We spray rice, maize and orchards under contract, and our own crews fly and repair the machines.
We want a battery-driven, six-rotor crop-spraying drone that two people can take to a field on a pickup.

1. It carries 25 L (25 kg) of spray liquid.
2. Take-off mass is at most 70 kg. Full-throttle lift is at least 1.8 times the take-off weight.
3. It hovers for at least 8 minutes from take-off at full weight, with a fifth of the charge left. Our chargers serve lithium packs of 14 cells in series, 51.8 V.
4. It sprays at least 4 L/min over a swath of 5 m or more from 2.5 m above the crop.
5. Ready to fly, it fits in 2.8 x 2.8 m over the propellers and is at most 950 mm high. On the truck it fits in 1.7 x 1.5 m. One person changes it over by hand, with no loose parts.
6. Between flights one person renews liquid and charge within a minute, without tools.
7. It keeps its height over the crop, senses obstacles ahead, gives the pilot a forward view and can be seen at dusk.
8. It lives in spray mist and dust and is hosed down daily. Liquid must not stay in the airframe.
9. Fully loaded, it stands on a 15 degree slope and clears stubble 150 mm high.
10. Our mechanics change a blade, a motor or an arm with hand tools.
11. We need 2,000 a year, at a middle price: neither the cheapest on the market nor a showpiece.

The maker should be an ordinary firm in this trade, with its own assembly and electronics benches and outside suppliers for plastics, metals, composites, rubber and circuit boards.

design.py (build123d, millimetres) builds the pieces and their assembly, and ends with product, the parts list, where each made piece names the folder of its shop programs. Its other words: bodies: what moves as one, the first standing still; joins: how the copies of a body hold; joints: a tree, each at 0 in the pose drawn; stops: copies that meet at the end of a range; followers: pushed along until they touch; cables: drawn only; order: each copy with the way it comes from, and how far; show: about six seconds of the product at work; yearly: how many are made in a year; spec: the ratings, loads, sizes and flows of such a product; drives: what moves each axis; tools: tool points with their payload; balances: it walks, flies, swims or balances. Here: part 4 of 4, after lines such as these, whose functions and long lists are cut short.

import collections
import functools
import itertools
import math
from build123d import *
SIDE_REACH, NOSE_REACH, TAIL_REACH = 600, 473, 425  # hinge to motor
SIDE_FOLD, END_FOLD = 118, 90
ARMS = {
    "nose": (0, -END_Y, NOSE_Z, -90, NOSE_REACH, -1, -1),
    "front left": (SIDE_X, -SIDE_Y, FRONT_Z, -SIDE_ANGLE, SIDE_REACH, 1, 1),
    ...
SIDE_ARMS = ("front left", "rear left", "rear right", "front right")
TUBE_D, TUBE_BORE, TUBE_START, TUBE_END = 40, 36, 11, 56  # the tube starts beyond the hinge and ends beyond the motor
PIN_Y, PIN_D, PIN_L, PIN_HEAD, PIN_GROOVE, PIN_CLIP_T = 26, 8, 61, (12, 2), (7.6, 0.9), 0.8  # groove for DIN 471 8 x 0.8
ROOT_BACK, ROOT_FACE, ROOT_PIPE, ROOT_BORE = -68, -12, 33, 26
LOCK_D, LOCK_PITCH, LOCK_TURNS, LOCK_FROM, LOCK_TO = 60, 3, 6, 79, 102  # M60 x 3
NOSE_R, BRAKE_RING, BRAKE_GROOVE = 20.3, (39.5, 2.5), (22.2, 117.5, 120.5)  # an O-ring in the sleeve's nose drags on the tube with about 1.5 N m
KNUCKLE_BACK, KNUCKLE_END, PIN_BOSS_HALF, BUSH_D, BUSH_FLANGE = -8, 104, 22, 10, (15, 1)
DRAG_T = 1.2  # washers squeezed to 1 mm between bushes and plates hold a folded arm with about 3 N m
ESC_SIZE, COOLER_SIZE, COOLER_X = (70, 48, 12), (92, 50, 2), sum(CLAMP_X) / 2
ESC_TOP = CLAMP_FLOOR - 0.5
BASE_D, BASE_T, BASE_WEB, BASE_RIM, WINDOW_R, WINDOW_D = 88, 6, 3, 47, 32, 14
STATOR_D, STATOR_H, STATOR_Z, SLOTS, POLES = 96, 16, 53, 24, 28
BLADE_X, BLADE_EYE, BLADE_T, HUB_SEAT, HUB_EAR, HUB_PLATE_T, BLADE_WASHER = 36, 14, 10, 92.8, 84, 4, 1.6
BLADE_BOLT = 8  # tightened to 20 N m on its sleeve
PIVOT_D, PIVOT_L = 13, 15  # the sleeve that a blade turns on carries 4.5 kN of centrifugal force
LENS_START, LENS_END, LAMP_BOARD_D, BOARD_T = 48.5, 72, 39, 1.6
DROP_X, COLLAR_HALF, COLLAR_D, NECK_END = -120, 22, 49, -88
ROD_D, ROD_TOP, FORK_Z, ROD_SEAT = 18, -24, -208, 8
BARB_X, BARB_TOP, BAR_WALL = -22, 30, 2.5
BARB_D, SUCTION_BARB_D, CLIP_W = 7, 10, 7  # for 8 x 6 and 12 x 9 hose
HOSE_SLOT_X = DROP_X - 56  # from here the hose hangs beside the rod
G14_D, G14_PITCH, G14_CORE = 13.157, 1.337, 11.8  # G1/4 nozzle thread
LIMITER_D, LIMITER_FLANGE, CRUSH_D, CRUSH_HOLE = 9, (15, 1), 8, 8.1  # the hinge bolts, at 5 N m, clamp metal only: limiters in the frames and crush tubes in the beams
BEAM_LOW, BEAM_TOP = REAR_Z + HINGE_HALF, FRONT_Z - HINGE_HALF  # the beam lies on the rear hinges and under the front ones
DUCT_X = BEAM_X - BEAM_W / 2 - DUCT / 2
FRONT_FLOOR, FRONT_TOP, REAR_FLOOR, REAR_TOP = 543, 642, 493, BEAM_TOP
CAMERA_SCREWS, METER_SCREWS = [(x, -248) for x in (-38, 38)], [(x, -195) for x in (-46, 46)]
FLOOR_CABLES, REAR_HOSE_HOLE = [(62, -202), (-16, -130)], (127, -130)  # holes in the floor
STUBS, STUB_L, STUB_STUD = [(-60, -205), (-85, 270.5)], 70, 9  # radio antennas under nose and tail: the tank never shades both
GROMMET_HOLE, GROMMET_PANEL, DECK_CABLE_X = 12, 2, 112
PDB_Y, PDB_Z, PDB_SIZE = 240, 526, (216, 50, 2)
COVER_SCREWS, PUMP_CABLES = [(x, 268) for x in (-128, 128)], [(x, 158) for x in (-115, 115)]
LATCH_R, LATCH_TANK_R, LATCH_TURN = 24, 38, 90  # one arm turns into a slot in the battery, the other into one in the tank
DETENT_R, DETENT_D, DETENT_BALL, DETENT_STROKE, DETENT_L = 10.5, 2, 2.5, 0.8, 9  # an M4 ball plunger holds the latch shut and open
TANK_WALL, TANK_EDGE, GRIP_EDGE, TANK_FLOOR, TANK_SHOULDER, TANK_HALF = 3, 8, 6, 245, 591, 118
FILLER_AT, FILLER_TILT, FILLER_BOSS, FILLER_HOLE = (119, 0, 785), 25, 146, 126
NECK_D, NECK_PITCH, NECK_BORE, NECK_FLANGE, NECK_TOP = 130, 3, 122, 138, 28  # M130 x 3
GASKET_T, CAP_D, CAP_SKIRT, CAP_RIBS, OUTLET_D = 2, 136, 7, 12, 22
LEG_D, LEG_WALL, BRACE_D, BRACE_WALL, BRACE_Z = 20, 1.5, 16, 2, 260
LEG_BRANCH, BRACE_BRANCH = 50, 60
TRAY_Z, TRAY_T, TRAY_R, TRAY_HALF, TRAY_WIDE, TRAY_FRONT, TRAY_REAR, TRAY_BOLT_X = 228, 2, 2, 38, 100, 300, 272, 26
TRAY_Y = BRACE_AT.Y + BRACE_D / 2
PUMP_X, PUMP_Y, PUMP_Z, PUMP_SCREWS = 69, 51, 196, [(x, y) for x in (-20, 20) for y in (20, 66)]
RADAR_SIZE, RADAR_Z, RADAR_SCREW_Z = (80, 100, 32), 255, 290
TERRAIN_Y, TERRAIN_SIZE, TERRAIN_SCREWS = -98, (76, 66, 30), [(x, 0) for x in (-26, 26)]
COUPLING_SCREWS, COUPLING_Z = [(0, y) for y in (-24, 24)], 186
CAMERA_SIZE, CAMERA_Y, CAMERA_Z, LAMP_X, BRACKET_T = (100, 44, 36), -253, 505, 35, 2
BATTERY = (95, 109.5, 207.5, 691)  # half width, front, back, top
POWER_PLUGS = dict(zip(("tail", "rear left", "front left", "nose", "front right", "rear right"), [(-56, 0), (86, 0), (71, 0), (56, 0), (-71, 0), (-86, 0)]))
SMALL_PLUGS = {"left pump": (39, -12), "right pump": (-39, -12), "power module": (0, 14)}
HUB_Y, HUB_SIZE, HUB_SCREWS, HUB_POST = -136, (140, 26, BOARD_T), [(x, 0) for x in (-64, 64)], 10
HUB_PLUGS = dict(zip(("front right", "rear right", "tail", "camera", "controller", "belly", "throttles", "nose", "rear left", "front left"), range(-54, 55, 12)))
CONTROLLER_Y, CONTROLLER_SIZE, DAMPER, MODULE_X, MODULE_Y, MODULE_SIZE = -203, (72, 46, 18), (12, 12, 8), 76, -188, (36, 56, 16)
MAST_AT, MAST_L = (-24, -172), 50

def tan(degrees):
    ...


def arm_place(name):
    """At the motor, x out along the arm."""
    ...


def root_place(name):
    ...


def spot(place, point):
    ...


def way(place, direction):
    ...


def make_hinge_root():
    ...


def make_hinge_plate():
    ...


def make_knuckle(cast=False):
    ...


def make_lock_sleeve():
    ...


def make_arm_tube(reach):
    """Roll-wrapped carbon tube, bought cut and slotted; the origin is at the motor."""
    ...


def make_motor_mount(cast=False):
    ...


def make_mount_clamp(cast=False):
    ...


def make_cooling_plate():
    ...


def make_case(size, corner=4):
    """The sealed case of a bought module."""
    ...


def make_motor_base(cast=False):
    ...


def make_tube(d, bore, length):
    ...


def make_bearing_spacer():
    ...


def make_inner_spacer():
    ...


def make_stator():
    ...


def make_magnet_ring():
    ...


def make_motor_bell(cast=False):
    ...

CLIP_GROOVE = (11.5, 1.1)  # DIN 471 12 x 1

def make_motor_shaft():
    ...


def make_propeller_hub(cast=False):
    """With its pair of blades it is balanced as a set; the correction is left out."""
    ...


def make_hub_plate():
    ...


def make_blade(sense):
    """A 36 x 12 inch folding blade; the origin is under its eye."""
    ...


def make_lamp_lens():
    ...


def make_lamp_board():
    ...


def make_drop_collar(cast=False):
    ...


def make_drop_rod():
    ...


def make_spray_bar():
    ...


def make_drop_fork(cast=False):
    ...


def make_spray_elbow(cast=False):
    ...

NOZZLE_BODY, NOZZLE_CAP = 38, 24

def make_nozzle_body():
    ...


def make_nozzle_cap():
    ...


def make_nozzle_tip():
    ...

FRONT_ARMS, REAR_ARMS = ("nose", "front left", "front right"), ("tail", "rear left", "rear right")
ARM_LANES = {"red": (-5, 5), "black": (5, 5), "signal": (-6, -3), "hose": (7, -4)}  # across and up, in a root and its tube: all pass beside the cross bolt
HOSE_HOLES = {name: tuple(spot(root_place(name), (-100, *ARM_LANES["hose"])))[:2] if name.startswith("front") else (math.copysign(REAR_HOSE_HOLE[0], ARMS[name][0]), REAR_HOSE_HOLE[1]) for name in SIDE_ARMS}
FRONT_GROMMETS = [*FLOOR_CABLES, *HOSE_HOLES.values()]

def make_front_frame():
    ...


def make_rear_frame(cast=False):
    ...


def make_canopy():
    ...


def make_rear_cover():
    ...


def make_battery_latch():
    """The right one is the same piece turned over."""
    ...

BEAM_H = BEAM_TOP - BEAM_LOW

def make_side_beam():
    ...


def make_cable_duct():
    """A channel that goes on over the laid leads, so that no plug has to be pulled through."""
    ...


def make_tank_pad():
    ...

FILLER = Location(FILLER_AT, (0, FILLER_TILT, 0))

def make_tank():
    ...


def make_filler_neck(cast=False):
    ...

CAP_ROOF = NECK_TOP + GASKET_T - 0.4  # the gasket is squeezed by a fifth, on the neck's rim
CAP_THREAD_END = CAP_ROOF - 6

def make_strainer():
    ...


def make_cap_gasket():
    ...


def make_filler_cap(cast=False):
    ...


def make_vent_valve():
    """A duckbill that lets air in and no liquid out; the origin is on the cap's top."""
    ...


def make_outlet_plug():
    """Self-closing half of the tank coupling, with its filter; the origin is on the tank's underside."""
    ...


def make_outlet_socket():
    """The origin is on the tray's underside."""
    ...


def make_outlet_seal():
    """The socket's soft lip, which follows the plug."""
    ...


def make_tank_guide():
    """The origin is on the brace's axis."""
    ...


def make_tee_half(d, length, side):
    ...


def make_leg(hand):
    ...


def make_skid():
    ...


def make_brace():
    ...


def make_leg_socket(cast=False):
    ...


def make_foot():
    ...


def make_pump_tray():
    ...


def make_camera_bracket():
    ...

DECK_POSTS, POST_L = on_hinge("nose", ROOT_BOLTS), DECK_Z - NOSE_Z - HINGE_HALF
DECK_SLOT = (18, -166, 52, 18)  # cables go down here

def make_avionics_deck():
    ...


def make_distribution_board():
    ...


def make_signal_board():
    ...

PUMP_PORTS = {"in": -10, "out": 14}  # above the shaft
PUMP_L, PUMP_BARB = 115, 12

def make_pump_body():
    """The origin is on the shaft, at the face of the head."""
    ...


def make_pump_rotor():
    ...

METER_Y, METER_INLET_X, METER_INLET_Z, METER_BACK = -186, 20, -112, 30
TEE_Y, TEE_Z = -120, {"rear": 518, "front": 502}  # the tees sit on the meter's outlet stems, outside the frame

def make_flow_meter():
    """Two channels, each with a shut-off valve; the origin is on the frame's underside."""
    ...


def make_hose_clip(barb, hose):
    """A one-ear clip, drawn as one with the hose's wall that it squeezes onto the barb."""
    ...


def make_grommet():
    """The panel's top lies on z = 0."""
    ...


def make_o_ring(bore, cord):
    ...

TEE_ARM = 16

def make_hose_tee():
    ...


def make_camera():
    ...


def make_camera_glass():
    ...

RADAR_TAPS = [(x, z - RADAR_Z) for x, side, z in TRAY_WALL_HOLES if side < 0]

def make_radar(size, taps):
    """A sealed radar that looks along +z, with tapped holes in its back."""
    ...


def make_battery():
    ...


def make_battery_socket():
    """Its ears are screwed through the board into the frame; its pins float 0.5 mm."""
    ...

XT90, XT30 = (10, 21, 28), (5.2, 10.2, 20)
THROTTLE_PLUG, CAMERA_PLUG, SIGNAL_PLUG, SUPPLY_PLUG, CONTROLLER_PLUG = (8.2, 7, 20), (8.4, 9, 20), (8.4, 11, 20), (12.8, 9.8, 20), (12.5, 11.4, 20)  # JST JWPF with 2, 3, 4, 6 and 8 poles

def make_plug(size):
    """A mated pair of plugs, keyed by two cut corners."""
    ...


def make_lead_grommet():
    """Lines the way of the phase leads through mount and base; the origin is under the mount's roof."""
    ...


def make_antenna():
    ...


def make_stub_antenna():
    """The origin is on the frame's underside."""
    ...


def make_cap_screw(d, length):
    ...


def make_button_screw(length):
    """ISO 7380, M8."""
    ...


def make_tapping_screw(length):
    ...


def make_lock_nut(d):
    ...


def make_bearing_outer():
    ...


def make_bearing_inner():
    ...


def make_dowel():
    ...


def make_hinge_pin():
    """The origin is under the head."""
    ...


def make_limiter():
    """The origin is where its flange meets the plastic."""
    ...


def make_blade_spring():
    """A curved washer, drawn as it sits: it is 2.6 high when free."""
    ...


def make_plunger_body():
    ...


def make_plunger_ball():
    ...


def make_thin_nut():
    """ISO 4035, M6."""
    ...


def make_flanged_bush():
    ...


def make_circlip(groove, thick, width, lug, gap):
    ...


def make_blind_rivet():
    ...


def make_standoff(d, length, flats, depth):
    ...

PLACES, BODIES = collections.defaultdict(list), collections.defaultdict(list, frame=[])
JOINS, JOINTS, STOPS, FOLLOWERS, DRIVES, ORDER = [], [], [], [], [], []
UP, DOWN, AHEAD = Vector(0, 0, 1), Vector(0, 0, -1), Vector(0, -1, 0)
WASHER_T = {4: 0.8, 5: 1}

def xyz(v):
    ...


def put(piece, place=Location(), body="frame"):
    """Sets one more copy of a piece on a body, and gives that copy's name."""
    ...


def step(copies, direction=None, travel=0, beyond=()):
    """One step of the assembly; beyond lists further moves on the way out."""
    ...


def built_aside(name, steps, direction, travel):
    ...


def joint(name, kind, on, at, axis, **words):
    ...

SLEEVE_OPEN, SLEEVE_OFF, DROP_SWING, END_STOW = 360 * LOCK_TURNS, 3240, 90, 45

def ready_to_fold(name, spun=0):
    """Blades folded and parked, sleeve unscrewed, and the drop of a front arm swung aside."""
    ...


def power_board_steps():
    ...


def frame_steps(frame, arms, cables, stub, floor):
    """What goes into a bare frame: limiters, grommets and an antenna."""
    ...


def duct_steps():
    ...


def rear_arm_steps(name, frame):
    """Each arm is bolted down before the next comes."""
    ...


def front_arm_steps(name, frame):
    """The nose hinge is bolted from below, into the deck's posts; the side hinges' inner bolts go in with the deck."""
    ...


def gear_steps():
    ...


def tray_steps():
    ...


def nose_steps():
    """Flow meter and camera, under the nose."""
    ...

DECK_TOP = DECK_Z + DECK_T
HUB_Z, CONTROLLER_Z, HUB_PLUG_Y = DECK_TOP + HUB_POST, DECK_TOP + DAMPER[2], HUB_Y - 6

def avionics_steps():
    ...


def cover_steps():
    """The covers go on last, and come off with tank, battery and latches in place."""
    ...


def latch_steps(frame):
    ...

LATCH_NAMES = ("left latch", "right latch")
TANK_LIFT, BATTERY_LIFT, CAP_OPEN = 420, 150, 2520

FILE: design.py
def payload_steps():
    """The tank and the battery drop into their bays."""
    tank, neck, strainer = put("Tank", body="tank"), put("Filler neck", FILLER, "tank"), put("Strainer", FILLER, "tank")
    outlet, out = put("Outlet plug", Pos(0, 0, TANK_FLOOR), "tank"), way(FILLER, UP)
    cap, gasket = put("Filler cap", FILLER, "cap"), put("Cap gasket", FILLER * Pos(0, 0, CAP_ROOF - GASKET_T), "cap")
    vent = put("Vent valve", FILLER * Pos(0, 0, CAP_ROOF + 5), "cap")
    battery = put("Battery", body="battery")
    JOINS.extend([[neck, tank, "weld"], [outlet, tank, "weld"], [strainer, neck, "rests"], [gasket, cap, "press"], [vent, cap, "snap"]])  # the welds are spin welds
    joint("tank", "slide", "frame", (0, 0, TANK_SHOULDER), UP, range=[0, TANK_LIFT], after=dict.fromkeys(LATCH_NAMES, LATCH_TURN), comes_out=True, holds_by="hand")
    joint("cap", "screw", "tank", FILLER_AT, out, pitch=NECK_PITCH, range=[0, CAP_OPEN], comes_out=True)
    joint("battery", "slide", "frame", (0, sum(BATTERY[1:3]) / 2, REAR_TOP), UP, range=[0, BATTERY_LIFT], after=dict.fromkeys(LATCH_NAMES, LATCH_TURN), comes_out=True, holds_by="hand")
    STOPS.extend([{"joint": "tank", "at": 0, "between": [tank, "Tank pad-1"]}, {"joint": "cap", "at": 0, "between": [gasket, neck]}, {"joint": "battery", "at": 0, "between": [battery, "Rear frame-1"]}])
    steps = [step(tank), step(neck, out, 15), step(outlet, DOWN, 40), step(strainer, out, 60), *built_aside("cap", [step(cap), step(gasket, -out, 25), step(vent, out, 15)], out, 30)]
    return step(battery, UP, 260), built_aside("tank", steps, UP, 560)


def lay_out():
    rear, front = put("Rear frame"), put("Front frame")
    ORDER.extend([step(rear), *frame_steps(rear, REAR_ARMS, PUMP_CABLES, STUBS[1], REAR_FLOOR), *power_board_steps()])
    for name in REAR_ARMS:
        ORDER.extend(rear_arm_steps(name, rear))
    ORDER.extend(built_aside("front frame", [step(front), *frame_steps(front, FRONT_ARMS, FRONT_GROMMETS, STUBS[0], FRONT_FLOOR)], DOWN, 160))
    for name in (*FRONT_ARMS[1:], "nose"):
        ORDER.extend(front_arm_steps(name, front))
    battery, tank = payload_steps()
    ORDER.extend([*gear_steps(), *tray_steps(), *nose_steps(), *avionics_steps(), *duct_steps(), battery, *tank, *latch_steps(rear), *cover_steps()])


lay_out()


# ---------------------------------------------------------------- harness and hoses
BEND = 3.2  # bend radius, in diameters
POWER_D, PUMP_LEAD_D, SIGNAL_D, LAMP_D, COAX_D, HOSE_D, SUCTION_D = 4.5, 3.5, 3, 2.5, 1.8, 8, 12
COIL_R, COIL_PITCH, COIL_TURNS, COIL_FROM = 13, 82, 4, 70  # 100 mm of slack in each arm: a fold takes up 40, a swung drop 35
RED, BLACK, GREY, CLEAR = "red silicone", "black silicone", "dark grey plastic", "clear"
DUCT_LANES = {"hose": (-3, -3.4), "signal": (3.5, -5.8), "red": (7.4, 7.5), "black": (7.4, 2.7), "inner": (-5.4, 7.5), "middle": (-0.6, 7.5), "coax": (7.8, -2.1)}  # outward and up
ARC_Z, UNDER_DECK_Z = HUB_Z + 32, 614


def cable(d, finish, *runs):
    """Each run is a body and the corners that it carries; the corners are rounded."""
    bodies, points = zip(*((body, Vector(corner)) for body, corners in runs for corner in corners))
    ways = [(b - a).normalized() for a, b in zip(points, points[1:])]
    through = [(bodies[0], points[0], ways[0])]
    for body, corner, before, after in zip(bodies[1:], points[1:], ways, ways[1:]):
        lead = BEND * d * tan(before.get_angle(after) / 2)
        through += [(body, corner - before * lead, before), (body, corner + after * lead, after)] if lead > 0.5 else [(body, corner, before)]
    return {"d": d, "finish": finish, "through": [[body, xyz(at), xyz(heading)] for body, at, heading in [*through, (bodies[-1], points[-1], ways[-1])]]}


def in_root(name, lane, x):
    return spot(root_place(name), (x, *ARM_LANES[lane]))


def in_duct(side, lane, y):
    return Vector(side * (DUCT_X + DUCT_LANES[lane][0]), y, BEAM_LOW + BEAM_H / 2 + DUCT_LANES[lane][1])


def at_motor(name, *points):
    return [spot(arm_place(name), point) for point in points]


def out_the_arm(name, lane, d, finish, approach, *beyond):
    """Through the hinge and along the tube, where it lies in a loose coil for the slack that folding takes up.
    A braided sleeve gathers the leads and the hose across the hinge; it is left out."""
    across, high = ARM_LANES[lane]
    turns = [(COIL_FROM + COIL_PITCH * k / 6, *tuple(Vector(0, across, high).normalized().rotate(Axis.X, 60 * (k + 1)) * COIL_R)[1:]) for k in range(6 * COIL_TURNS - 1)]
    coil = [in_root(name, lane, COIL_FROM - 18), *(spot(root_place(name), point) for point in turns), in_root(name, lane, turns[-1][0] + 18)]
    end = beyond or [(f"{name} arm", at_motor(name, (high - 2, across * 0.8, high), (high - 2, across * 0.8, ESC_TOP)))]
    return cable(d, finish, ("frame", [*approach, in_root(name, lane, ROOT_BACK + 4)]), (f"{name} arm", coil), *end)


def arm_power(name, lane):
    x, side, pole = POWER_PLUGS[name][0], math.copysign(1, POWER_PLUGS[name][0]), -5 if lane == "red" else 5
    plug = Vector(x, PDB_Y + pole, PDB_Z + PDB_SIZE[2] + XT90[2])
    if name == "tail":
        approach = [(x, plug.Y, 573), in_root(name, lane, -85)]
    elif name.startswith("rear"):
        approach = [(x, plug.Y, 578), (side * (114 + pole / 2), 226 + pole, 571), in_root(name, lane, -100)]
    else:
        duct = lane if name != "nose" else "inner" if lane == "red" else "middle"
        rise = in_duct(side, duct, plug.Y + 4 * (name == "nose"))
        inside = [in_duct(side, duct, -135), (44 + pole, -210 - pole / 5, 587), in_root(name, lane, -82 + pole / 5)] if name == "nose" else [in_duct(side, duct, -124), in_root(name, lane, -98)]
        approach = [(x, plug.Y, rise.Z), rise, *inside]
    return out_the_arm(name, lane, POWER_D, RED if lane == "red" else BLACK, [plug, *approach])


def from_hub(name):
    """From its plug over to the slot, and down under the deck."""
    x, slot = HUB_PLUGS[name], DECK_SLOT[0] + 0.42 * HUB_PLUGS[name]
    return [(x, HUB_PLUG_Y, HUB_Z + BOARD_T + SIGNAL_PLUG[2]), (x, HUB_PLUG_Y, ARC_Z), (slot, DECK_SLOT[1], ARC_Z), (slot, DECK_SLOT[1], UNDER_DECK_Z)]


def arm_signal(name):
    side = 1 if "left" in name else -1
    if name == "nose":
        approach = [(16, -192, UNDER_DECK_Z), (16, -192, 581), in_root(name, "signal", -80)]
    elif name == "tail":
        approach = [(-100, -152, 604), in_duct(-1, "inner", -136), in_duct(-1, "inner", 256), in_root(name, "signal", -80)]
    elif name.startswith("rear"):
        approach = [(side * 112, -150, 598), in_duct(side, "signal", -128), in_duct(side, "signal", 132), in_root(name, "signal", -92)]
    else:
        approach = [in_root(name, "signal", -112)]
    return out_the_arm(name, "signal", SIGNAL_D, GREY, from_hub(name) + approach)


def arm_hose(name):
    side, z, (x, y) = 1 if "left" in name else -1, TEE_Z[name.split()[0]], HOSE_HOLES[name]
    if name.startswith("rear"):
        approach = [in_duct(side, "hose", y), in_duct(side, "hose", 122), in_root(name, "hose", -93) + DOWN * 2]
    else:
        approach = [in_root(name, "hose", -100)]
    barb = (DROP_X + BARB_X, 0, FORK_Z + BARB_TOP)
    return out_the_arm(name, "hose", HOSE_D, CLEAR, [(side * TEE_ARM, TEE_Y, z), (side * 45, TEE_Y, z), (x, y, z), *approach],
                       (f"{name} arm", at_motor(name, (HOSE_SLOT_X - 11, 0, ARM_LANES["hose"][1]), (HOSE_SLOT_X + 14, 0, -38))), (f"{name} drop", at_motor(name, (DROP_X - 32, 0, -90), (barb[0], 0, barb[2] + 40), barb)))


def motor_leads(name):
    """Three phases from the speed controller up to the coils, and the lamp's lead."""
    phases = [cable(POWER_D, BLACK, (f"{name} arm", at_motor(name, (WINDOW_R + x, y, ESC_TOP), (WINDOW_R + x, y, STATOR_Z - 3)))) for x, y in ((-1.4, -2.4), (2.8, 0), (-1.4, 2.4))]
    return [*phases, cable(LAMP_D, GREY, (f"{name} arm", at_motor(name, (9, 0, ESC_TOP), (9, 0, -4), (22, 8, 0), (TUBE_END, 8, 0))))]


def pump_lines(name, side):
    x, (plug_x, plug_y), (hole_x, hole_y), inlet = side * PUMP_X, SMALL_PLUGS[name], PUMP_CABLES[side > 0], FRONT_FLOOR + METER_INLET_Z
    plug, end, gap = Vector(plug_x, PDB_Y + plug_y, PDB_Z + PDB_SIZE[2] + XT30[2]), PUMP_Y + PUMP_L, -112
    suction, delivery = (PUMP_Z + PUMP_PORTS[port] for port in ("in", "out"))
    return [
        cable(SUCTION_D, CLEAR, ("frame", [(side * 30, 0, suction), (x, 0, suction), (x, PUMP_Y - PUMP_BARB, suction)])),
        cable(HOSE_D, CLEAR, ("frame", [(x, PUMP_Y - PUMP_BARB, delivery), (x, gap, delivery), (x, gap, 300), (side * METER_INLET_X, gap, 380), (side * METER_INLET_X, gap, inlet), (side * METER_INLET_X, METER_Y + METER_BACK + 10, inlet)])),
        cable(PUMP_LEAD_D, BLACK, ("frame", [plug, plug + UP * 14, (side * 66, 220, 562), (side * 108, 220, 556), (hole_x, hole_y, 552), (hole_x, hole_y, 440), (x, end + 24, 280), (x, end + 24, PUMP_Z), (x, end, PUMP_Z)])),
        cable(SIGNAL_D, GREY, ("frame", [(side * 24, TERRAIN_Y + TERRAIN_SIZE[1] / 2, 216), (side * 24, -40, 216), (side * 50, 20, 216), (side * 50, PUMP_Y, 216)])),
    ]


def avionics_leads():
    (cx, cy), (bx, by), back = *FLOOR_CABLES, METER_Y + METER_BACK
    case, side, level = CONTROLLER_SIZE[0] / 2, MODULE_X - MODULE_SIZE[0] / 2, CONTROLLER_Z + 4
    plug, radar_y = Vector(0, PDB_Y + SMALL_PLUGS["power module"][1], PDB_Z + PDB_SIZE[2] + XT30[2]), -TRAY_Y - TRAY_T - RADAR_SIZE[2] / 2
    runs = [
        [plug, plug + UP * 11, (-110, 262, 561), in_duct(-1, "middle", 236), in_duct(-1, "middle", -122), (-116, -140, 612), (-DECK_CABLE_X, MODULE_Y + 2, 620), (-DECK_CABLE_X, MODULE_Y + 2, level), (-MODULE_X - MODULE_SIZE[0] / 2, MODULE_Y + 2, level)],
        *([(s * side, CONTROLLER_Y, level), (s * case, CONTROLLER_Y, level)] for s in (1, -1)),
        *([from_hub(name)[0], (x, HUB_PLUG_Y, ARC_Z + 4), (x, CONTROLLER_Y + 12, ARC_Z + 4), (x, CONTROLLER_Y + 12, CONTROLLER_Z + CONTROLLER_SIZE[2])] for name, x in HUB_PLUGS.items() if name in ("controller", "throttles")),
        [(MAST_AT[0], MAST_AT[1] - 18, DECK_TOP + MAST_L), (MAST_AT[0], MAST_AT[1] - 18, CONTROLLER_Z + CONTROLLER_SIZE[2])],
        [*from_hub("camera"), (cx - 2, cy, 606), (cx - 2, cy, 524), (40, -216, CAMERA_Z), (40, CAMERA_Y + CAMERA_SIZE[1] / 2, CAMERA_Z)],
        [(30, CAMERA_Y + CAMERA_SIZE[1] / 2, CAMERA_Z - 8), (30, -219, CAMERA_Z - 8), (cx + 2, cy, 510), (cx + 2, cy, 600), (DECK_CABLE_X, MODULE_Y, 616), (DECK_CABLE_X, MODULE_Y, level), (MODULE_X + MODULE_SIZE[0] / 2, MODULE_Y, level)],
        [*from_hub("belly"), (bx + 2, by, 604), (bx + 2, by, 500), (bx + 2, back, 500)],
        [(-MODULE_X - MODULE_SIZE[0] / 2, MODULE_Y - 2, level), (-DECK_CABLE_X, MODULE_Y - 2, level), (-DECK_CABLE_X, MODULE_Y - 2, 612), (bx - 2, by, 606), (bx - 2, by, 500), (bx - 2, back, 500)],
        [(0, back, 460), (0, back + 14, 460), (0, back + 14, 360), (0, radar_y, 330), (0, radar_y, RADAR_Z + RADAR_SIZE[1] / 2)],
        [(-RADAR_SIZE[0] / 2, radar_y, 216), (-54, radar_y, 216), (-54, TERRAIN_Y, 216), (-TERRAIN_SIZE[0] / 2, TERRAIN_Y, 216)],
    ]
    return [cable(SIGNAL_D, GREY, ("frame", corners)) for corners in runs]


def antenna_leads():
    """From the two studs to the receiver."""
    (fx, fy), (rx, ry), level = *STUBS, CONTROLLER_Z + 8
    first, second = ([(DECK_CABLE_X - 2, y, 622), (DECK_CABLE_X - 2, y, level), (MODULE_X + MODULE_SIZE[0] / 2, y, level)] for y in (MODULE_Y - 2, MODULE_Y + 2))
    front = [(fx, fy, FRONT_FLOOR + STUB_STUD), (fx, fy, 624), *first]
    rear = [(rx, ry, REAR_FLOOR + STUB_STUD), (rx, ry, 552), in_duct(-1, "coax", 232), in_duct(-1, "coax", -120), (-116, -146, 624), *second]
    return [cable(COAX_D, BLACK, ("frame", corners)) for corners in (front, rear)]


CABLES = [
    *(arm_power(name, lane) for name in ARMS for lane in ("red", "black")), *map(arm_signal, ARMS), *(lead for name in ARMS for lead in motor_leads(name)),
    *map(arm_hose, SIDE_ARMS), *pump_lines("left pump", 1), *pump_lines("right pump", -1), *avionics_leads(), *antenna_leads(),
]


def copies(piece, shape):
    return [place * shape for place in PLACES[piece]]


if __name__ == "__main__":
    assembly = Compound(children=[
        *copies("Front frame", make_front_frame()),  # Front frame
        *copies("Rear frame", make_rear_frame()),  # Rear frame
        *copies("Canopy", make_canopy()),  # Canopy
        *copies("Rear cover", make_rear_cover()),  # Rear cover
        *copies("Battery latch", make_battery_latch()),  # Battery latch
        *copies("Ball plunger", make_plunger_body()),  # Ball plunger
        *copies("Plunger ball", make_plunger_ball()),  # Plunger ball
        *copies("Side beam", make_side_beam()),  # Side beam
        *copies("Crush tube", make_tube(CRUSH_D, 5.3, BEAM_H)),  # Crush tube
        *copies("Limiter", make_limiter()),  # Limiter
        *copies("Cable duct", make_cable_duct()),  # Cable duct
        *copies("Tank pad", make_tank_pad()),  # Tank pad
        *copies("Tank guide", make_tank_guide()),  # Tank guide
        *copies("Tank", make_tank()),  # Tank
        *copies("Filler neck", make_filler_neck()),  # Filler neck
        *copies("Filler cap", make_filler_cap()),  # Filler cap
        *copies("Cap gasket", make_cap_gasket()),  # Cap gasket
        *copies("Strainer", make_strainer()),  # Strainer
        *copies("Outlet plug", make_outlet_plug()),  # Outlet plug
        *copies("Outlet socket", make_outlet_socket()),  # Outlet socket
        *copies("Outlet seal", make_outlet_seal()),  # Outlet seal
        *copies("Leg", make_leg(1)),  # Leg
        *copies("Mirrored leg", make_leg(-1)),  # Mirrored leg
        *copies("Skid", make_skid()),  # Skid
        *copies("Brace", make_brace()),  # Brace
        *copies("Left skid tee half", make_tee_half(LEG_D, LEG_BRANCH, 1)),  # Left skid tee half
        *copies("Right skid tee half", make_tee_half(LEG_D, LEG_BRANCH, -1)),  # Right skid tee half
        *copies("Left brace tee half", make_tee_half(BRACE_D, BRACE_BRANCH, 1)),  # Left brace tee half
        *copies("Right brace tee half", make_tee_half(BRACE_D, BRACE_BRANCH, -1)),  # Right brace tee half
        *copies("Leg socket", make_leg_socket()),  # Leg socket
        *copies("Foot", make_foot()),  # Foot
        *copies("Hinge root", make_hinge_root()),  # Hinge root
        *copies("Hinge plate", make_hinge_plate()),  # Hinge plate
        *copies("Hinge pin", make_hinge_pin()),  # Hinge pin
        *copies("Pin circlip", make_circlip(PIN_GROOVE[0], PIN_CLIP_T, 1.5, 3.2, 2)),  # Pin circlip
        *copies("Drag washer", make_tube(BUSH_FLANGE[0], PIN_D + 0.2, DRAG_T)),  # Drag washer
        *copies("Hinge bush", make_flanged_bush()),  # Hinge bush
        *copies("Knuckle", make_knuckle()),  # Knuckle
        *copies("Lock sleeve", make_lock_sleeve()),  # Lock sleeve
        *copies("Sleeve ring", make_o_ring(*BRAKE_RING)),  # Sleeve ring
        *copies("Side arm tube", make_arm_tube(SIDE_REACH)),  # Side arm tube
        *copies("Nose arm tube", make_arm_tube(NOSE_REACH)),  # Nose arm tube
        *copies("Tail arm tube", make_arm_tube(TAIL_REACH)),  # Tail arm tube
        *copies("Motor mount", make_motor_mount()),  # Motor mount
        *copies("Mount dowel", make_dowel()),  # Mount dowel
        *copies("Mount clamp", make_mount_clamp()),  # Mount clamp
        *copies("Cooling plate", make_cooling_plate()),  # Cooling plate
        *copies("Speed controller", make_case(ESC_SIZE)),  # Speed controller
        *copies("Motor base", make_motor_base()),  # Motor base
        *copies("Bearing spacer", make_bearing_spacer()),  # Bearing spacer
        *copies("Inner spacer", make_inner_spacer()),  # Inner spacer
        *copies("Bearing outer ring", make_bearing_outer()),  # Bearing outer ring
        *copies("Bearing inner ring", make_bearing_inner()),  # Bearing inner ring
        *copies("Lead grommet", make_lead_grommet()),  # Lead grommet
        *copies("Stator", make_stator()),  # Stator
        *copies("Magnet ring", make_magnet_ring()),  # Magnet ring
        *copies("Motor bell", make_motor_bell()),  # Motor bell
        *copies("Motor shaft", make_motor_shaft()),  # Motor shaft
        *copies("Circlip", make_circlip(CLIP_GROOVE[0], 1, 1.8, 3.3, 3.3)),  # Circlip
        *copies("Propeller hub", make_propeller_hub()),  # Propeller hub
        *copies("Hub plate", make_hub_plate()),  # Hub plate
        *copies("Blade sleeve", make_tube(PIVOT_D - 0.03, BLADE_BOLT + 0.2, PIVOT_L)),  # Blade sleeve
        *copies("Blade spring", make_blade_spring()),  # Blade spring
        *copies("Blade washer", make_tube(27, PIVOT_D + 0.2, BLADE_WASHER)),  # Blade washer
        *copies("Clockwise blade", make_blade(-1)),  # Clockwise blade
        *copies("Anticlockwise blade", make_blade(1)),  # Anticlockwise blade
        *copies("Lamp lens", make_lamp_lens()),  # Lamp lens
        *copies("Lamp board", make_lamp_board()),  # Lamp board
        *copies("Drop collar", make_drop_collar()),  # Drop collar
        *copies("Stop rivet", make_blind_rivet()),  # Stop rivet
        *copies("Drop rod", make_drop_rod()),  # Drop rod
        *copies("Drop fork", make_drop_fork()),  # Drop fork
        *copies("Spray bar", make_spray_bar()),  # Spray bar
        *copies("Spray elbow", make_spray_elbow()),  # Spray elbow
        *copies("Nozzle body", make_nozzle_body()),  # Nozzle body
        *copies("Nozzle cap", make_nozzle_cap()),  # Nozzle cap
        *copies("Nozzle tip", make_nozzle_tip()),  # Nozzle tip
        *copies("Pump tray", make_pump_tray()),  # Pump tray
        *copies("Pump", make_pump_body()),  # Pump
        *copies("Pump rotor", make_pump_rotor()),  # Pump rotor
        *copies("Flow meter", make_flow_meter()),  # Flow meter
        *copies("Hose tee", make_hose_tee()),  # Hose tee
        *copies("Forward radar", make_radar(RADAR_SIZE, RADAR_TAPS)),  # Forward radar
        *copies("Terrain radar", make_radar(TERRAIN_SIZE, TERRAIN_SCREWS)),  # Terrain radar
        *copies("Camera bracket", make_camera_bracket()),  # Camera bracket
        *copies("Camera", make_camera()),  # Camera
        *copies("Camera glass", make_camera_glass()),  # Camera glass
        *copies("Battery", make_battery()),  # Battery
        *copies("Distribution board", make_distribution_board()),  # Distribution board
        *copies("Battery socket", make_battery_socket()),  # Battery socket
        *copies("Arm plug", make_plug(XT90)),  # Arm plug
        *copies("Small plug", make_plug(XT30)),  # Small plug
        *copies("Avionics deck", make_avionics_deck()),  # Avionics deck
        *copies("Damper", make_case(DAMPER, 2)),  # Damper
        *copies("Flight controller", make_case(CONTROLLER_SIZE)),  # Flight controller
        *copies("Receiver", make_case(MODULE_SIZE)),  # Receiver
        *copies("Power module", make_case(MODULE_SIZE, 2)),  # Power module
        *copies("Signal board", make_signal_board()),  # Signal board
        *copies("Signal plug", make_plug(SIGNAL_PLUG)),  # Signal plug
        *copies("Camera plug", make_plug(CAMERA_PLUG)),  # Camera plug
        *copies("Supply plug", make_plug(SUPPLY_PLUG)),  # Supply plug
        *copies("Throttle plug", make_plug(THROTTLE_PLUG)),  # Throttle plug
        *copies("Controller plug", make_plug(CONTROLLER_PLUG)),  # Controller plug
        *copies("Board standoff", make_standoff(3, HUB_POST, 5.5, 5)),  # Board standoff
        *copies("Antenna mast", make_standoff(4, MAST_L, 7, 10)),  # Antenna mast
        *copies("Satellite antenna", make_antenna()),  # Satellite antenna
        *copies("Stub antenna", make_stub_antenna()),  # Stub antenna
        *copies("Thin nut M6", make_thin_nut()),  # Thin nut M6
        *copies("Cap screw M3x6", make_cap_screw(3, 6)),  # Cap screw M3x6
        *copies("Cap screw M3x8", make_cap_screw(3, 8)),  # Cap screw M3x8
        *copies("Cap screw M4x8", make_cap_screw(4, 8)),  # Cap screw M4x8
        *copies("Cap screw M4x10", make_cap_screw(4, 10)),  # Cap screw M4x10
        *copies("Cap screw M4x12", make_cap_screw(4, 12)),  # Cap screw M4x12
        *copies("Cap screw M4x16", make_cap_screw(4, 16)),  # Cap screw M4x16
        *copies("Cap screw M4x20", make_cap_screw(4, 20)),  # Cap screw M4x20
        *copies("Cap screw M4x30", make_cap_screw(4, 30)),  # Cap screw M4x30
        *copies("Cap screw M4x35", make_cap_screw(4, 35)),  # Cap screw M4x35
        *copies("Cap screw M4x55", make_cap_screw(4, 55)),  # Cap screw M4x55
        *copies("Cap screw M5x10", make_cap_screw(5, 10)),  # Cap screw M5x10
        *copies("Cap screw M5x70", make_cap_screw(5, 70)),  # Cap screw M5x70
        *copies("Cap screw M5x90", make_cap_screw(5, 90)),  # Cap screw M5x90
        *copies("Cap screw M5x100", make_cap_screw(5, 100)),  # Cap screw M5x100
        *copies("Button screw M8x30", make_button_screw(30)),  # Button screw M8x30
        *copies("Large washer M5", make_tube(15, 5.3, WASHER_T[5])),  # Large washer M5
        *copies("Deck post", make_standoff(5, POST_L, 10, 11)),  # Deck post
        *copies("Nozzle seal", make_o_ring(13, 1.5)),  # Nozzle seal
        *copies("Hose clip", make_hose_clip(BARB_D, HOSE_D)),  # Hose clip
        *copies("Suction clip", make_hose_clip(SUCTION_BARB_D, SUCTION_D)),  # Suction clip
        *copies("Grommet", make_grommet()),  # Grommet
        *copies("Vent valve", make_vent_valve()),  # Vent valve
        *copies("Tapping screw 3.5x13", make_tapping_screw(13)),  # Tapping screw 3.5x13
        *copies("Tapping screw 3.5x16", make_tapping_screw(16)),  # Tapping screw 3.5x16
        *copies("Lock nut M4", make_lock_nut(4)),  # Lock nut M4
        *copies("Lock nut M5", make_lock_nut(5)),  # Lock nut M5
        *copies("Washer M4", make_tube(9, 4.3, WASHER_T[4])),  # Washer M4
        *copies("Wave washer", make_tube(9, 4.3, 0.5)),  # Wave washer
    ])


def made(piece, material, finish, **words):
    return {piece: {"folder": piece.lower().replace(" ", "_"), "material": material, "finish": finish, **words}}


def bought(piece, name, material, finish, grams, *threads, **words):
    return {piece: {"bought": name, "material": material, "finish": finish, "grams": grams, **({"threads": list(threads)} if threads else {}), **words}}


def thread(d, pitch, start, end, male=False):
    return {"male": male, "d": d, "pitch": pitch, "from": xyz(start), "to": xyz(end)}


def m4_taps(mouths, direction, depth):
    return [thread(4, 0.7, at, Vector(at) + Vector(direction) * depth) for at in mouths]


NYLON, PLAIN_NYLON, DIE_CAST, TUBE_ALLOY, SHEET_ALLOY, PLATE_ALLOY = "PA6-GF30", "PA6", "aluminium A380", "aluminium 6063-T6", "aluminium 5052-H32", "aluminium 6061-T6"
MOULDED, ANODISED, COATED, SILVER, SILVER_COAT = "#1c1c1e plastic", "#1e1e20 anodised", "#222224 paint", "aluminium", "#d9dbde paint"
MOTOR_KIT = "frameless brushless outrunner motor kit 96 x 16, 24 slots 28 poles, 100 rpm/V, 52 V, 84 A peak"
PUMP_UNIT = "diaphragm pump with brushless motor and driver, 52 V 60 W, 5 L/min, with a bypass at 6 bar"
NOZZLE_UNIT = "flat fan spray nozzle 110-015 with anti-drip valve and bayonet cap, G1/4"
CAMERA_UNIT = "sealed flight camera 12 V 10 W with two LED lamps"
COUPLING_UNIT = "tank coupling socket 22 mm with two barbs and a floating lip seal"
PLUNGER_UNIT = "ball plunger M4 x 9, slot, stainless, 4 to 9 N"
CARBON_TUBE = "roll-wrapped carbon fibre tube 40 x 36, cut and slotted, {} long"
PAYLOAD_KG, THRUST, SHOW_SPIN = 25, 216, 2160  # thrust of one rotor at full throttle, N

product = {
    "name": "Six-rotor 25 L crop spraying drone",
    "yearly": 2000,
    "pieces": {
        **made("Front frame", NYLON, MOULDED), **made("Rear frame", NYLON, MOULDED),
        **made("Canopy", "ASA", "white plastic"), **made("Rear cover", "ASA", MOULDED), **made("Battery latch", SHEET_ALLOY, ANODISED),
        **made("Side beam", TUBE_ALLOY, ANODISED), **made("Cable duct", TUBE_ALLOY, ANODISED), **made("Tank pad", "rubber EPDM", "black rubber"), **made("Tank guide", PLAIN_NYLON, "#f4f4f2 plastic"),
        **made("Tank", "HDPE", "#f4f4f2 plastic"), **made("Cap gasket", "rubber EPDM", "black rubber"),
        **made("Filler neck", "HDPE", "#f4f4f2 plastic", threads=[thread(NECK_D, NECK_PITCH, (0, 0, NECK_TOP - 1.5), (0, 0, 9), True)]),
        **made("Filler cap", "PP", MOULDED, threads=[thread(NECK_D, NECK_PITCH, (0, 0, CAP_SKIRT), (0, 0, CAP_THREAD_END))]),
        **made("Leg", PLATE_ALLOY, ANODISED), **made("Mirrored leg", PLATE_ALLOY, ANODISED), **made("Skid", PLATE_ALLOY, ANODISED), **made("Brace", PLATE_ALLOY, ANODISED),
        **made("Left skid tee half", NYLON, MOULDED), **made("Right skid tee half", NYLON, MOULDED), **made("Left brace tee half", NYLON, MOULDED), **made("Right brace tee half", NYLON, MOULDED),
        **made("Leg socket", NYLON, MOULDED), **made("Foot", "rubber EPDM", "black rubber"),
        **made("Hinge root", DIE_CAST, COATED), **made("Hinge plate", PLATE_ALLOY, ANODISED),
        **made("Knuckle", DIE_CAST, COATED, threads=[thread(LOCK_D, LOCK_PITCH, (KNUCKLE_END, 0, 0), (LOCK_FROM - 1, 0, 0), True)]),
        **made("Lock sleeve", PLATE_ALLOY, ANODISED, threads=[thread(LOCK_D, LOCK_PITCH, (0, 0, LOCK_FROM), (0, 0, LOCK_TO))]),
        **made("Motor mount", DIE_CAST, SILVER_COAT), **made("Mount clamp", DIE_CAST, SILVER_COAT), **made("Cooling plate", TUBE_ALLOY, SILVER),
        **made("Motor base", DIE_CAST, SILVER_COAT), **made("Bearing spacer", PLATE_ALLOY, SILVER), **made("Inner spacer", PLATE_ALLOY, SILVER), **made("Motor bell", DIE_CAST, SILVER_COAT), **made("Motor shaft", "stainless steel 303", "stainless steel"),
        **made("Propeller hub", DIE_CAST, COATED), **made("Hub plate", PLATE_ALLOY, ANODISED), **made("Lamp lens", "PC", "#e4e6e8 plastic"), **made("Lamp board", "FR4", "white plastic"),
        **made("Drop collar", NYLON, MOULDED), **made("Drop rod", PLATE_ALLOY, ANODISED), **made("Drop fork", PLAIN_NYLON, MOULDED), **made("Spray bar", PLAIN_NYLON, MOULDED), **made("Spray elbow", PLAIN_NYLON, MOULDED),
        **made("Pump tray", SHEET_ALLOY, ANODISED), **made("Camera bracket", SHEET_ALLOY, ANODISED), **made("Avionics deck", SHEET_ALLOY, SILVER),
        **made("Distribution board", "FR4", "green plastic"), **made("Signal board", "FR4", "green plastic"),
        **bought("Side arm tube", CARBON_TUBE.format(SIDE_REACH - TUBE_START + TUBE_END), "carbon fibre", "#26262a plastic", 232),
        **bought("Nose arm tube", CARBON_TUBE.format(NOSE_REACH - TUBE_START + TUBE_END), "carbon fibre", "#26262a plastic", 187),
        **bought("Tail arm tube", CARBON_TUBE.format(TAIL_REACH - TUBE_START + TUBE_END), "carbon fibre", "#26262a plastic", 169),
        **bought("Clockwise blade", "folding propeller blade 36 x 12 inch, clockwise", "carbon-filled nylon", "#303034 plastic", 125),
        **bought("Anticlockwise blade", "folding propeller blade 36 x 12 inch, anticlockwise", "carbon-filled nylon", "#303034 plastic", 125),
        **bought("Stator", MOTOR_KIT, "electrical steel and copper", "copper", 520), **bought("Magnet ring", MOTOR_KIT, "steel and neodymium magnets", "black paint", 165),
        **bought("Speed controller", "potted field-oriented speed controller 52 V 80 A, 120 A peak, isolated throttle input, bullet sockets for its leads, 12 V lamp output", "aluminium", SILVER, 100),
        **bought("Nozzle body", NOZZLE_UNIT, "acetal (POM)", MOULDED, 24, thread(G14_D, G14_PITCH, (0, 0, 9), (0, 0, 0), True)),
        **bought("Nozzle cap", NOZZLE_UNIT, "acetal (POM)", "#19c83c plastic", 7), **bought("Nozzle tip", NOZZLE_UNIT, "acetal (POM)", "#19c83c plastic", 3),
        **bought("Pump", PUMP_UNIT, "PP and aluminium", MOULDED, 300, *m4_taps([(x, y, TRAY_Z - PUMP_Z) for x, y in PUMP_SCREWS], DOWN, 8)), **bought("Pump rotor", PUMP_UNIT, "steel", "steel", 90),
        **bought("Flow meter", "two-channel flow meter with solenoid shut-off valves, 12 V 6 W, 8 mm inlet barbs and outlet stems", "PP", MOULDED, 320),
        **bought("Hose tee", "push-in tee for 8 mm hose", "acetal (POM)", MOULDED, 8),
        **bought("Strainer", "filler basket strainer 120 x 52, 30 mesh", "PP", MOULDED, 35),
        **bought("Outlet plug", "self-closing tank coupling plug 22 mm with filter and weld flange", "HDPE", MOULDED, 25),
        **bought("Outlet socket", COUPLING_UNIT, "PP", MOULDED, 43, *m4_taps([(x, y, 0) for x, y in COUPLING_SCREWS], DOWN, 9)), **bought("Outlet seal", COUPLING_UNIT, "rubber FKM", "black rubber", 2),
        **bought("Forward radar", "24 GHz obstacle radar 12 V 3 W, CAN", "PC", MOULDED, 150, *m4_taps([(x, y, 0) for x, y in RADAR_TAPS], UP, 10)),
        **bought("Terrain radar", "24 GHz terrain radar 12 V 2 W, CAN", "PC", MOULDED, 95, *m4_taps([(x, y, 0) for x, y in TERRAIN_SCREWS], UP, 10)),

        **bought("Camera", CAMERA_UNIT, "aluminium", COATED, 120, *(tap for s in (-1, 1) for tap in m4_taps([(s * CAMERA_SIZE[0] / 2, CAMERA_SCREWS[0][1] - CAMERA_Y, 0)], (-s, 0, 0), 8))),
        **bought("Camera glass", CAMERA_UNIT, "glass", "clear", 2),
        **bought("Battery", "lithium polymer battery pack 14S 51.8 V 28 Ah with short-circuit protection board and thermistor, in a hard case with shrouded contacts", "lithium polymer cells in a PC case", "#2a2a2c plastic", 8500),
        **bought("Battery socket", "anti-spark battery connector, two floating 7 mm pins, screw ears, 300 A, 500 A peak", "PA6 and brass", "black plastic", 45),
        **bought("Arm plug", "XT90 plug and board socket, 90 A", "PA6 and brass", "yellow plastic", 15), **bought("Small plug", "XT30 plug and board socket, 30 A", "PA6 and brass", "yellow plastic", 2),
        **bought("Signal plug", "JST JWPF sealed latching plug and board socket, 4 poles, 3 A", "PA6 and brass", "white plastic", 1.6),
        **bought("Camera plug", "JST JWPF sealed latching plug and board socket, 3 poles, 3 A", "PA6 and brass", "white plastic", 1.3),
        **bought("Supply plug", "JST JWPF sealed latching plug and board socket, 6 poles, 3 A", "PA6 and brass", "white plastic", 2.1),
        **bought("Throttle plug", "JST JWPF sealed latching plug and board socket, 2 poles, 3 A", "PA6 and brass", "white plastic", 1),
        **bought("Controller plug", "JST JWPF sealed latching plug and board socket, 8 poles, 3 A", "PA6 and brass", "white plastic", 2.6),
        **bought("Flight controller", "flight controller with two inertial units and barometer, 12 V 5 W", "aluminium", COATED, 90),
        **bought("Receiver", "2.4 GHz control and video receiver 12 V 4 W, two antenna ports", "aluminium", COATED, 45),
        **bought("Power module", "fused power module 52 V to 12 V 5 A, with voltage sensing", "aluminium", COATED, 50),
        **bought("Satellite antenna", "satellite receiver and compass 5 V, M4 stud", "PC", "white plastic", 45, thread(4, 0.7, (0, 0, 0), (0, 0, -8), True)),
        **bought("Stub antenna", "sealed 2.4 GHz stub antenna 2 dBi, M6 stud, with coaxial lead", "PC", MOULDED, 10, thread(6, 1, (0, 0, STUB_STUD), (0, 0, 0), True)),
        **bought("Damper", "self-adhesive silicone gel pad 12 x 12 x 8", "silicone", "blue rubber", 1.2),
        **bought("Antenna mast", "hexagon standoff M4 x 50, female-female, 7 across flats, brass", "brass", "brass", 15.5, thread(4, 0.7, (0, 0, 0), (0, 0, 10)), thread(4, 0.7, (0, 0, MAST_L), (0, 0, MAST_L - 10))),
        **bought("Board standoff", "hexagon standoff M3 x 10, female-female, 5.5 across flats, brass", "brass", "brass", 1.7, thread(3, 0.5, (0, 0, 0), (0, 0, HUB_POST))),
        **bought("Deck post", "hexagon standoff M5 x 30, female-female, 10 across flats, stainless", "stainless steel 303", "stainless steel", 17, thread(5, 0.8, (0, 0, 0), (0, 0, 11)), thread(5, 0.8, (0, 0, POST_L), (0, 0, POST_L - 11))),
        **bought("Hinge pin", "hardened headed pin 8 m6 x 61 with circlip groove, head 12 x 2, stainless", "stainless steel 420", "stainless steel", 25),
        **bought("Pin circlip", "shaft circlip DIN 471 8 x 0.8, groove 7.6 x 0.9", "spring steel", "blackened steel", 0.16),
        **bought("Drag washer", "polyurethane rubber washer 8.2 x 15 x 1.2, 90 Shore A", "polyurethane rubber", "black rubber", 0.18),
        **bought("Mount dowel", "dowel pin ISO2338 5 m6 x 16, stainless", "stainless steel 303", "stainless steel", 2.4),
        **bought("Limiter", "flanged compression limiter for M5, 9 x 3, flange 15 x 1, stainless", "stainless steel 303", "stainless steel", 2.2),
        **bought("Crush tube", "round spacer 5.3 x 8 x 20, aluminium", PLATE_ALLOY, SILVER, 1.5),
        **bought("Ball plunger", PLUNGER_UNIT, "stainless steel 303", "stainless steel", 0.67, thread(4, 0.7, (0, 0, -DETENT_L), (0, 0, 0), True)), **bought("Plunger ball", PLUNGER_UNIT, "stainless steel 420", "stainless steel", 0.064),
        **bought("Large washer M5", "large or penny washer ISO7093 M5, 15 x 1, zinc steel", "mild steel", "zinc steel", 1.21),
        **bought("Blade sleeve", "hardened and ground spacer sleeve 8.2 x 13 f7 x 15, stainless", "stainless steel 420", "stainless steel", 9.2),
        **bought("Blade spring", "curved spring washer 13.4 x 22 x 0.4, 2.6 high, 80 N at 1.6, stainless", "stainless steel 301", "stainless steel", 0.75, flexible=True),
        **bought("Blade washer", "nylon thrust washer 13.2 x 27 x 1.6", "PA6", "black plastic", 0.8),
        **bought("Hose clip", "one-ear hose clip 9.5 x 7, stainless, on 8 mm hose", "stainless steel 304", "stainless steel", 1.3),
        **bought("Suction clip", "one-ear hose clip 13.3 x 7, stainless, on 12 mm hose", "stainless steel 304", "stainless steel", 1.8),
        **bought("Grommet", "rubber grommet for a 12 mm hole, 12 x 8, 2 mm panel", "rubber", "black rubber", 0.95, flexible=True),
        **bought("Vent valve", "duckbill air inlet valve for a 5 mm hole", "rubber FKM", "black rubber", 0.3),
        **bought("Circlip", "shaft circlip DIN 471 12 x 1, groove 11.5 x 1.1", "spring steel", "blackened steel", 0.5),
        **bought("Hinge bush", "flanged plain bush 8 x 10 x 10, flange 15, plastic", "filled pa6 with solid lubricant", "dark grey plastic", 0.55),
        **bought("Lead grommet", "push-in rubber cable bush for a 16 hole, bore 11", "rubber EPDM", "black rubber", 1.2),
        **bought("Stop rivet", "stand-off blind rivet 4 x 6, head 8.4 x 3.5, stainless, grip 1 to 3", "stainless steel 304", "blackened steel", 2.2),
        "Bearing outer ring": {"bought": "BEARING 6001"}, "Bearing inner ring": {"bought": "BEARING 6001"}, "Nozzle seal": {"bought": "ORING 13x1.5", "material": "rubber FKM"}, "Sleeve ring": {"bought": "ORING 39.5x2.5"},
        # Screws are class 10.9, black zinc-nickel. Those without a lock nut carry a nylon locking patch, which is left out
        "Button screw M8x30": {"bought": "ISO7380 M8x30", "finish": "blackened steel"},
        **{piece: {"bought": "ISO4762 " + piece.split()[-1], "finish": "blackened steel"} for piece in PLACES if piece.startswith("Cap screw")},
        **{piece: {"bought": f"{standard} {piece.split()[-1]}", "finish": "blackened steel"} for piece, standard in (("Lock nut M4", "ISO10511"), ("Lock nut M5", "ISO10511"), ("Washer M4", "ISO7089"), ("Thin nut M6", "ISO4035"))},
        "Tapping screw 3.5x13": {"bought": "TAPPING 3.5x13"}, "Tapping screw 3.5x16": {"bought": "TAPPING 3.5x16"}, "Wave washer": {"bought": "DIN137 M4"},
    },
    "bodies": dict(BODIES),
    "joins": JOINS,
    "joints": JOINTS,
    "stops": STOPS,
    "followers": FOLLOWERS,
    "drives": DRIVES,
    "tools": [{"on": "Tank-1", "at": [0, 0, 540], "payload_kg": PAYLOAD_KG}],
    "balances": True,
    # 51.8 V, 159 A in hover, 240 A in a climb and 450 A for a moment: battery, anti-spark socket, distribution board. Pulling the battery cuts everything.
    #   Each rotor: XT90 plug, red and black 12 AWG leads (27 A in hover, 40 A in a climb, 75 A for a moment), 80 A speed controller, three 12 AWG phase leads to the stator.
    #   Each pump: XT30 plug behind a 5 A fuse, twin lead, driver inside the pump (1.2 A). Power module: XT30 plug behind a 5 A fuse, twin lead.
    # 12 V, 5 A: power module, flight controller, and from it the receiver, the satellite antenna and the signal board.
    #   Signal board: each speed controller has a twisted pair of its own for its throttle pulses, from its own output through 220 ohms: a short stops one rotor only.
    #   Behind a 1.5 A fuse each: the camera with its lamps (10 W), whose video lead runs to the receiver, and the belly line. The receiver has a coaxial lead to each stub antenna.
    #   Belly line: one CAN bus, ended at the flight controller and the last unit, to the flow meter, both radars and the pumps' drivers; no rotor hangs on it. A twin lead from the power module feeds meter, valves and radars (11 W).
    # 12 V, 0.1 A: each speed controller to the lamp board of its arm.
    # The motors have no brakes or encoders: their controllers sense the windings. The stop is the disarm command, through the receiver.
    # The boards are varnished against spray; the varnish and the plugs' boots are left out
    # Liquid: tank, filter and self-closing coupling, two pumps, flow meter with shut-off valves, two tees, four hoses, forks, bars, eight nozzles: 4.8 L/min at 3 bar.
    "cables": CABLES,
    "order": ORDER,
    "show": [
        {"light": True, "seconds": 0.3},
        {"move": {drive["joint"]: SHOW_SPIN for drive in DRIVES}, "seconds": 3, "steady": True},
        {"move": {key: value for name in ARMS for key, value in ready_to_fold(name, SHOW_SPIN).items()}, "seconds": 1},
        {"move": {"front left arm": SIDE_FOLD, "front right arm": SIDE_FOLD}, "seconds": 1},
        {"move": {"rear left arm": SIDE_FOLD, "rear right arm": SIDE_FOLD}, "seconds": 1},
        {"move": {"nose arm": END_STOW, "tail arm": END_STOW}, "seconds": 0.5},
    ],
    "spec": {
        "grams": 38000,
        "volts": 51.8,
        "flows": [{"of": "water", "bar": 4, "in": xyz(spot(PLACES["Drop fork"][0], (BARB_X, 0, BARB_TOP - 2))), "out": xyz(spot(PLACES["Nozzle tip"][0], (0, 0, -NOZZLE_CAP + 4))), "bore": 3}],
        "loads": [{"on": "Motor mount-1", "newtons": THRUST, "way": [0, 0, 1]}],
    },
}
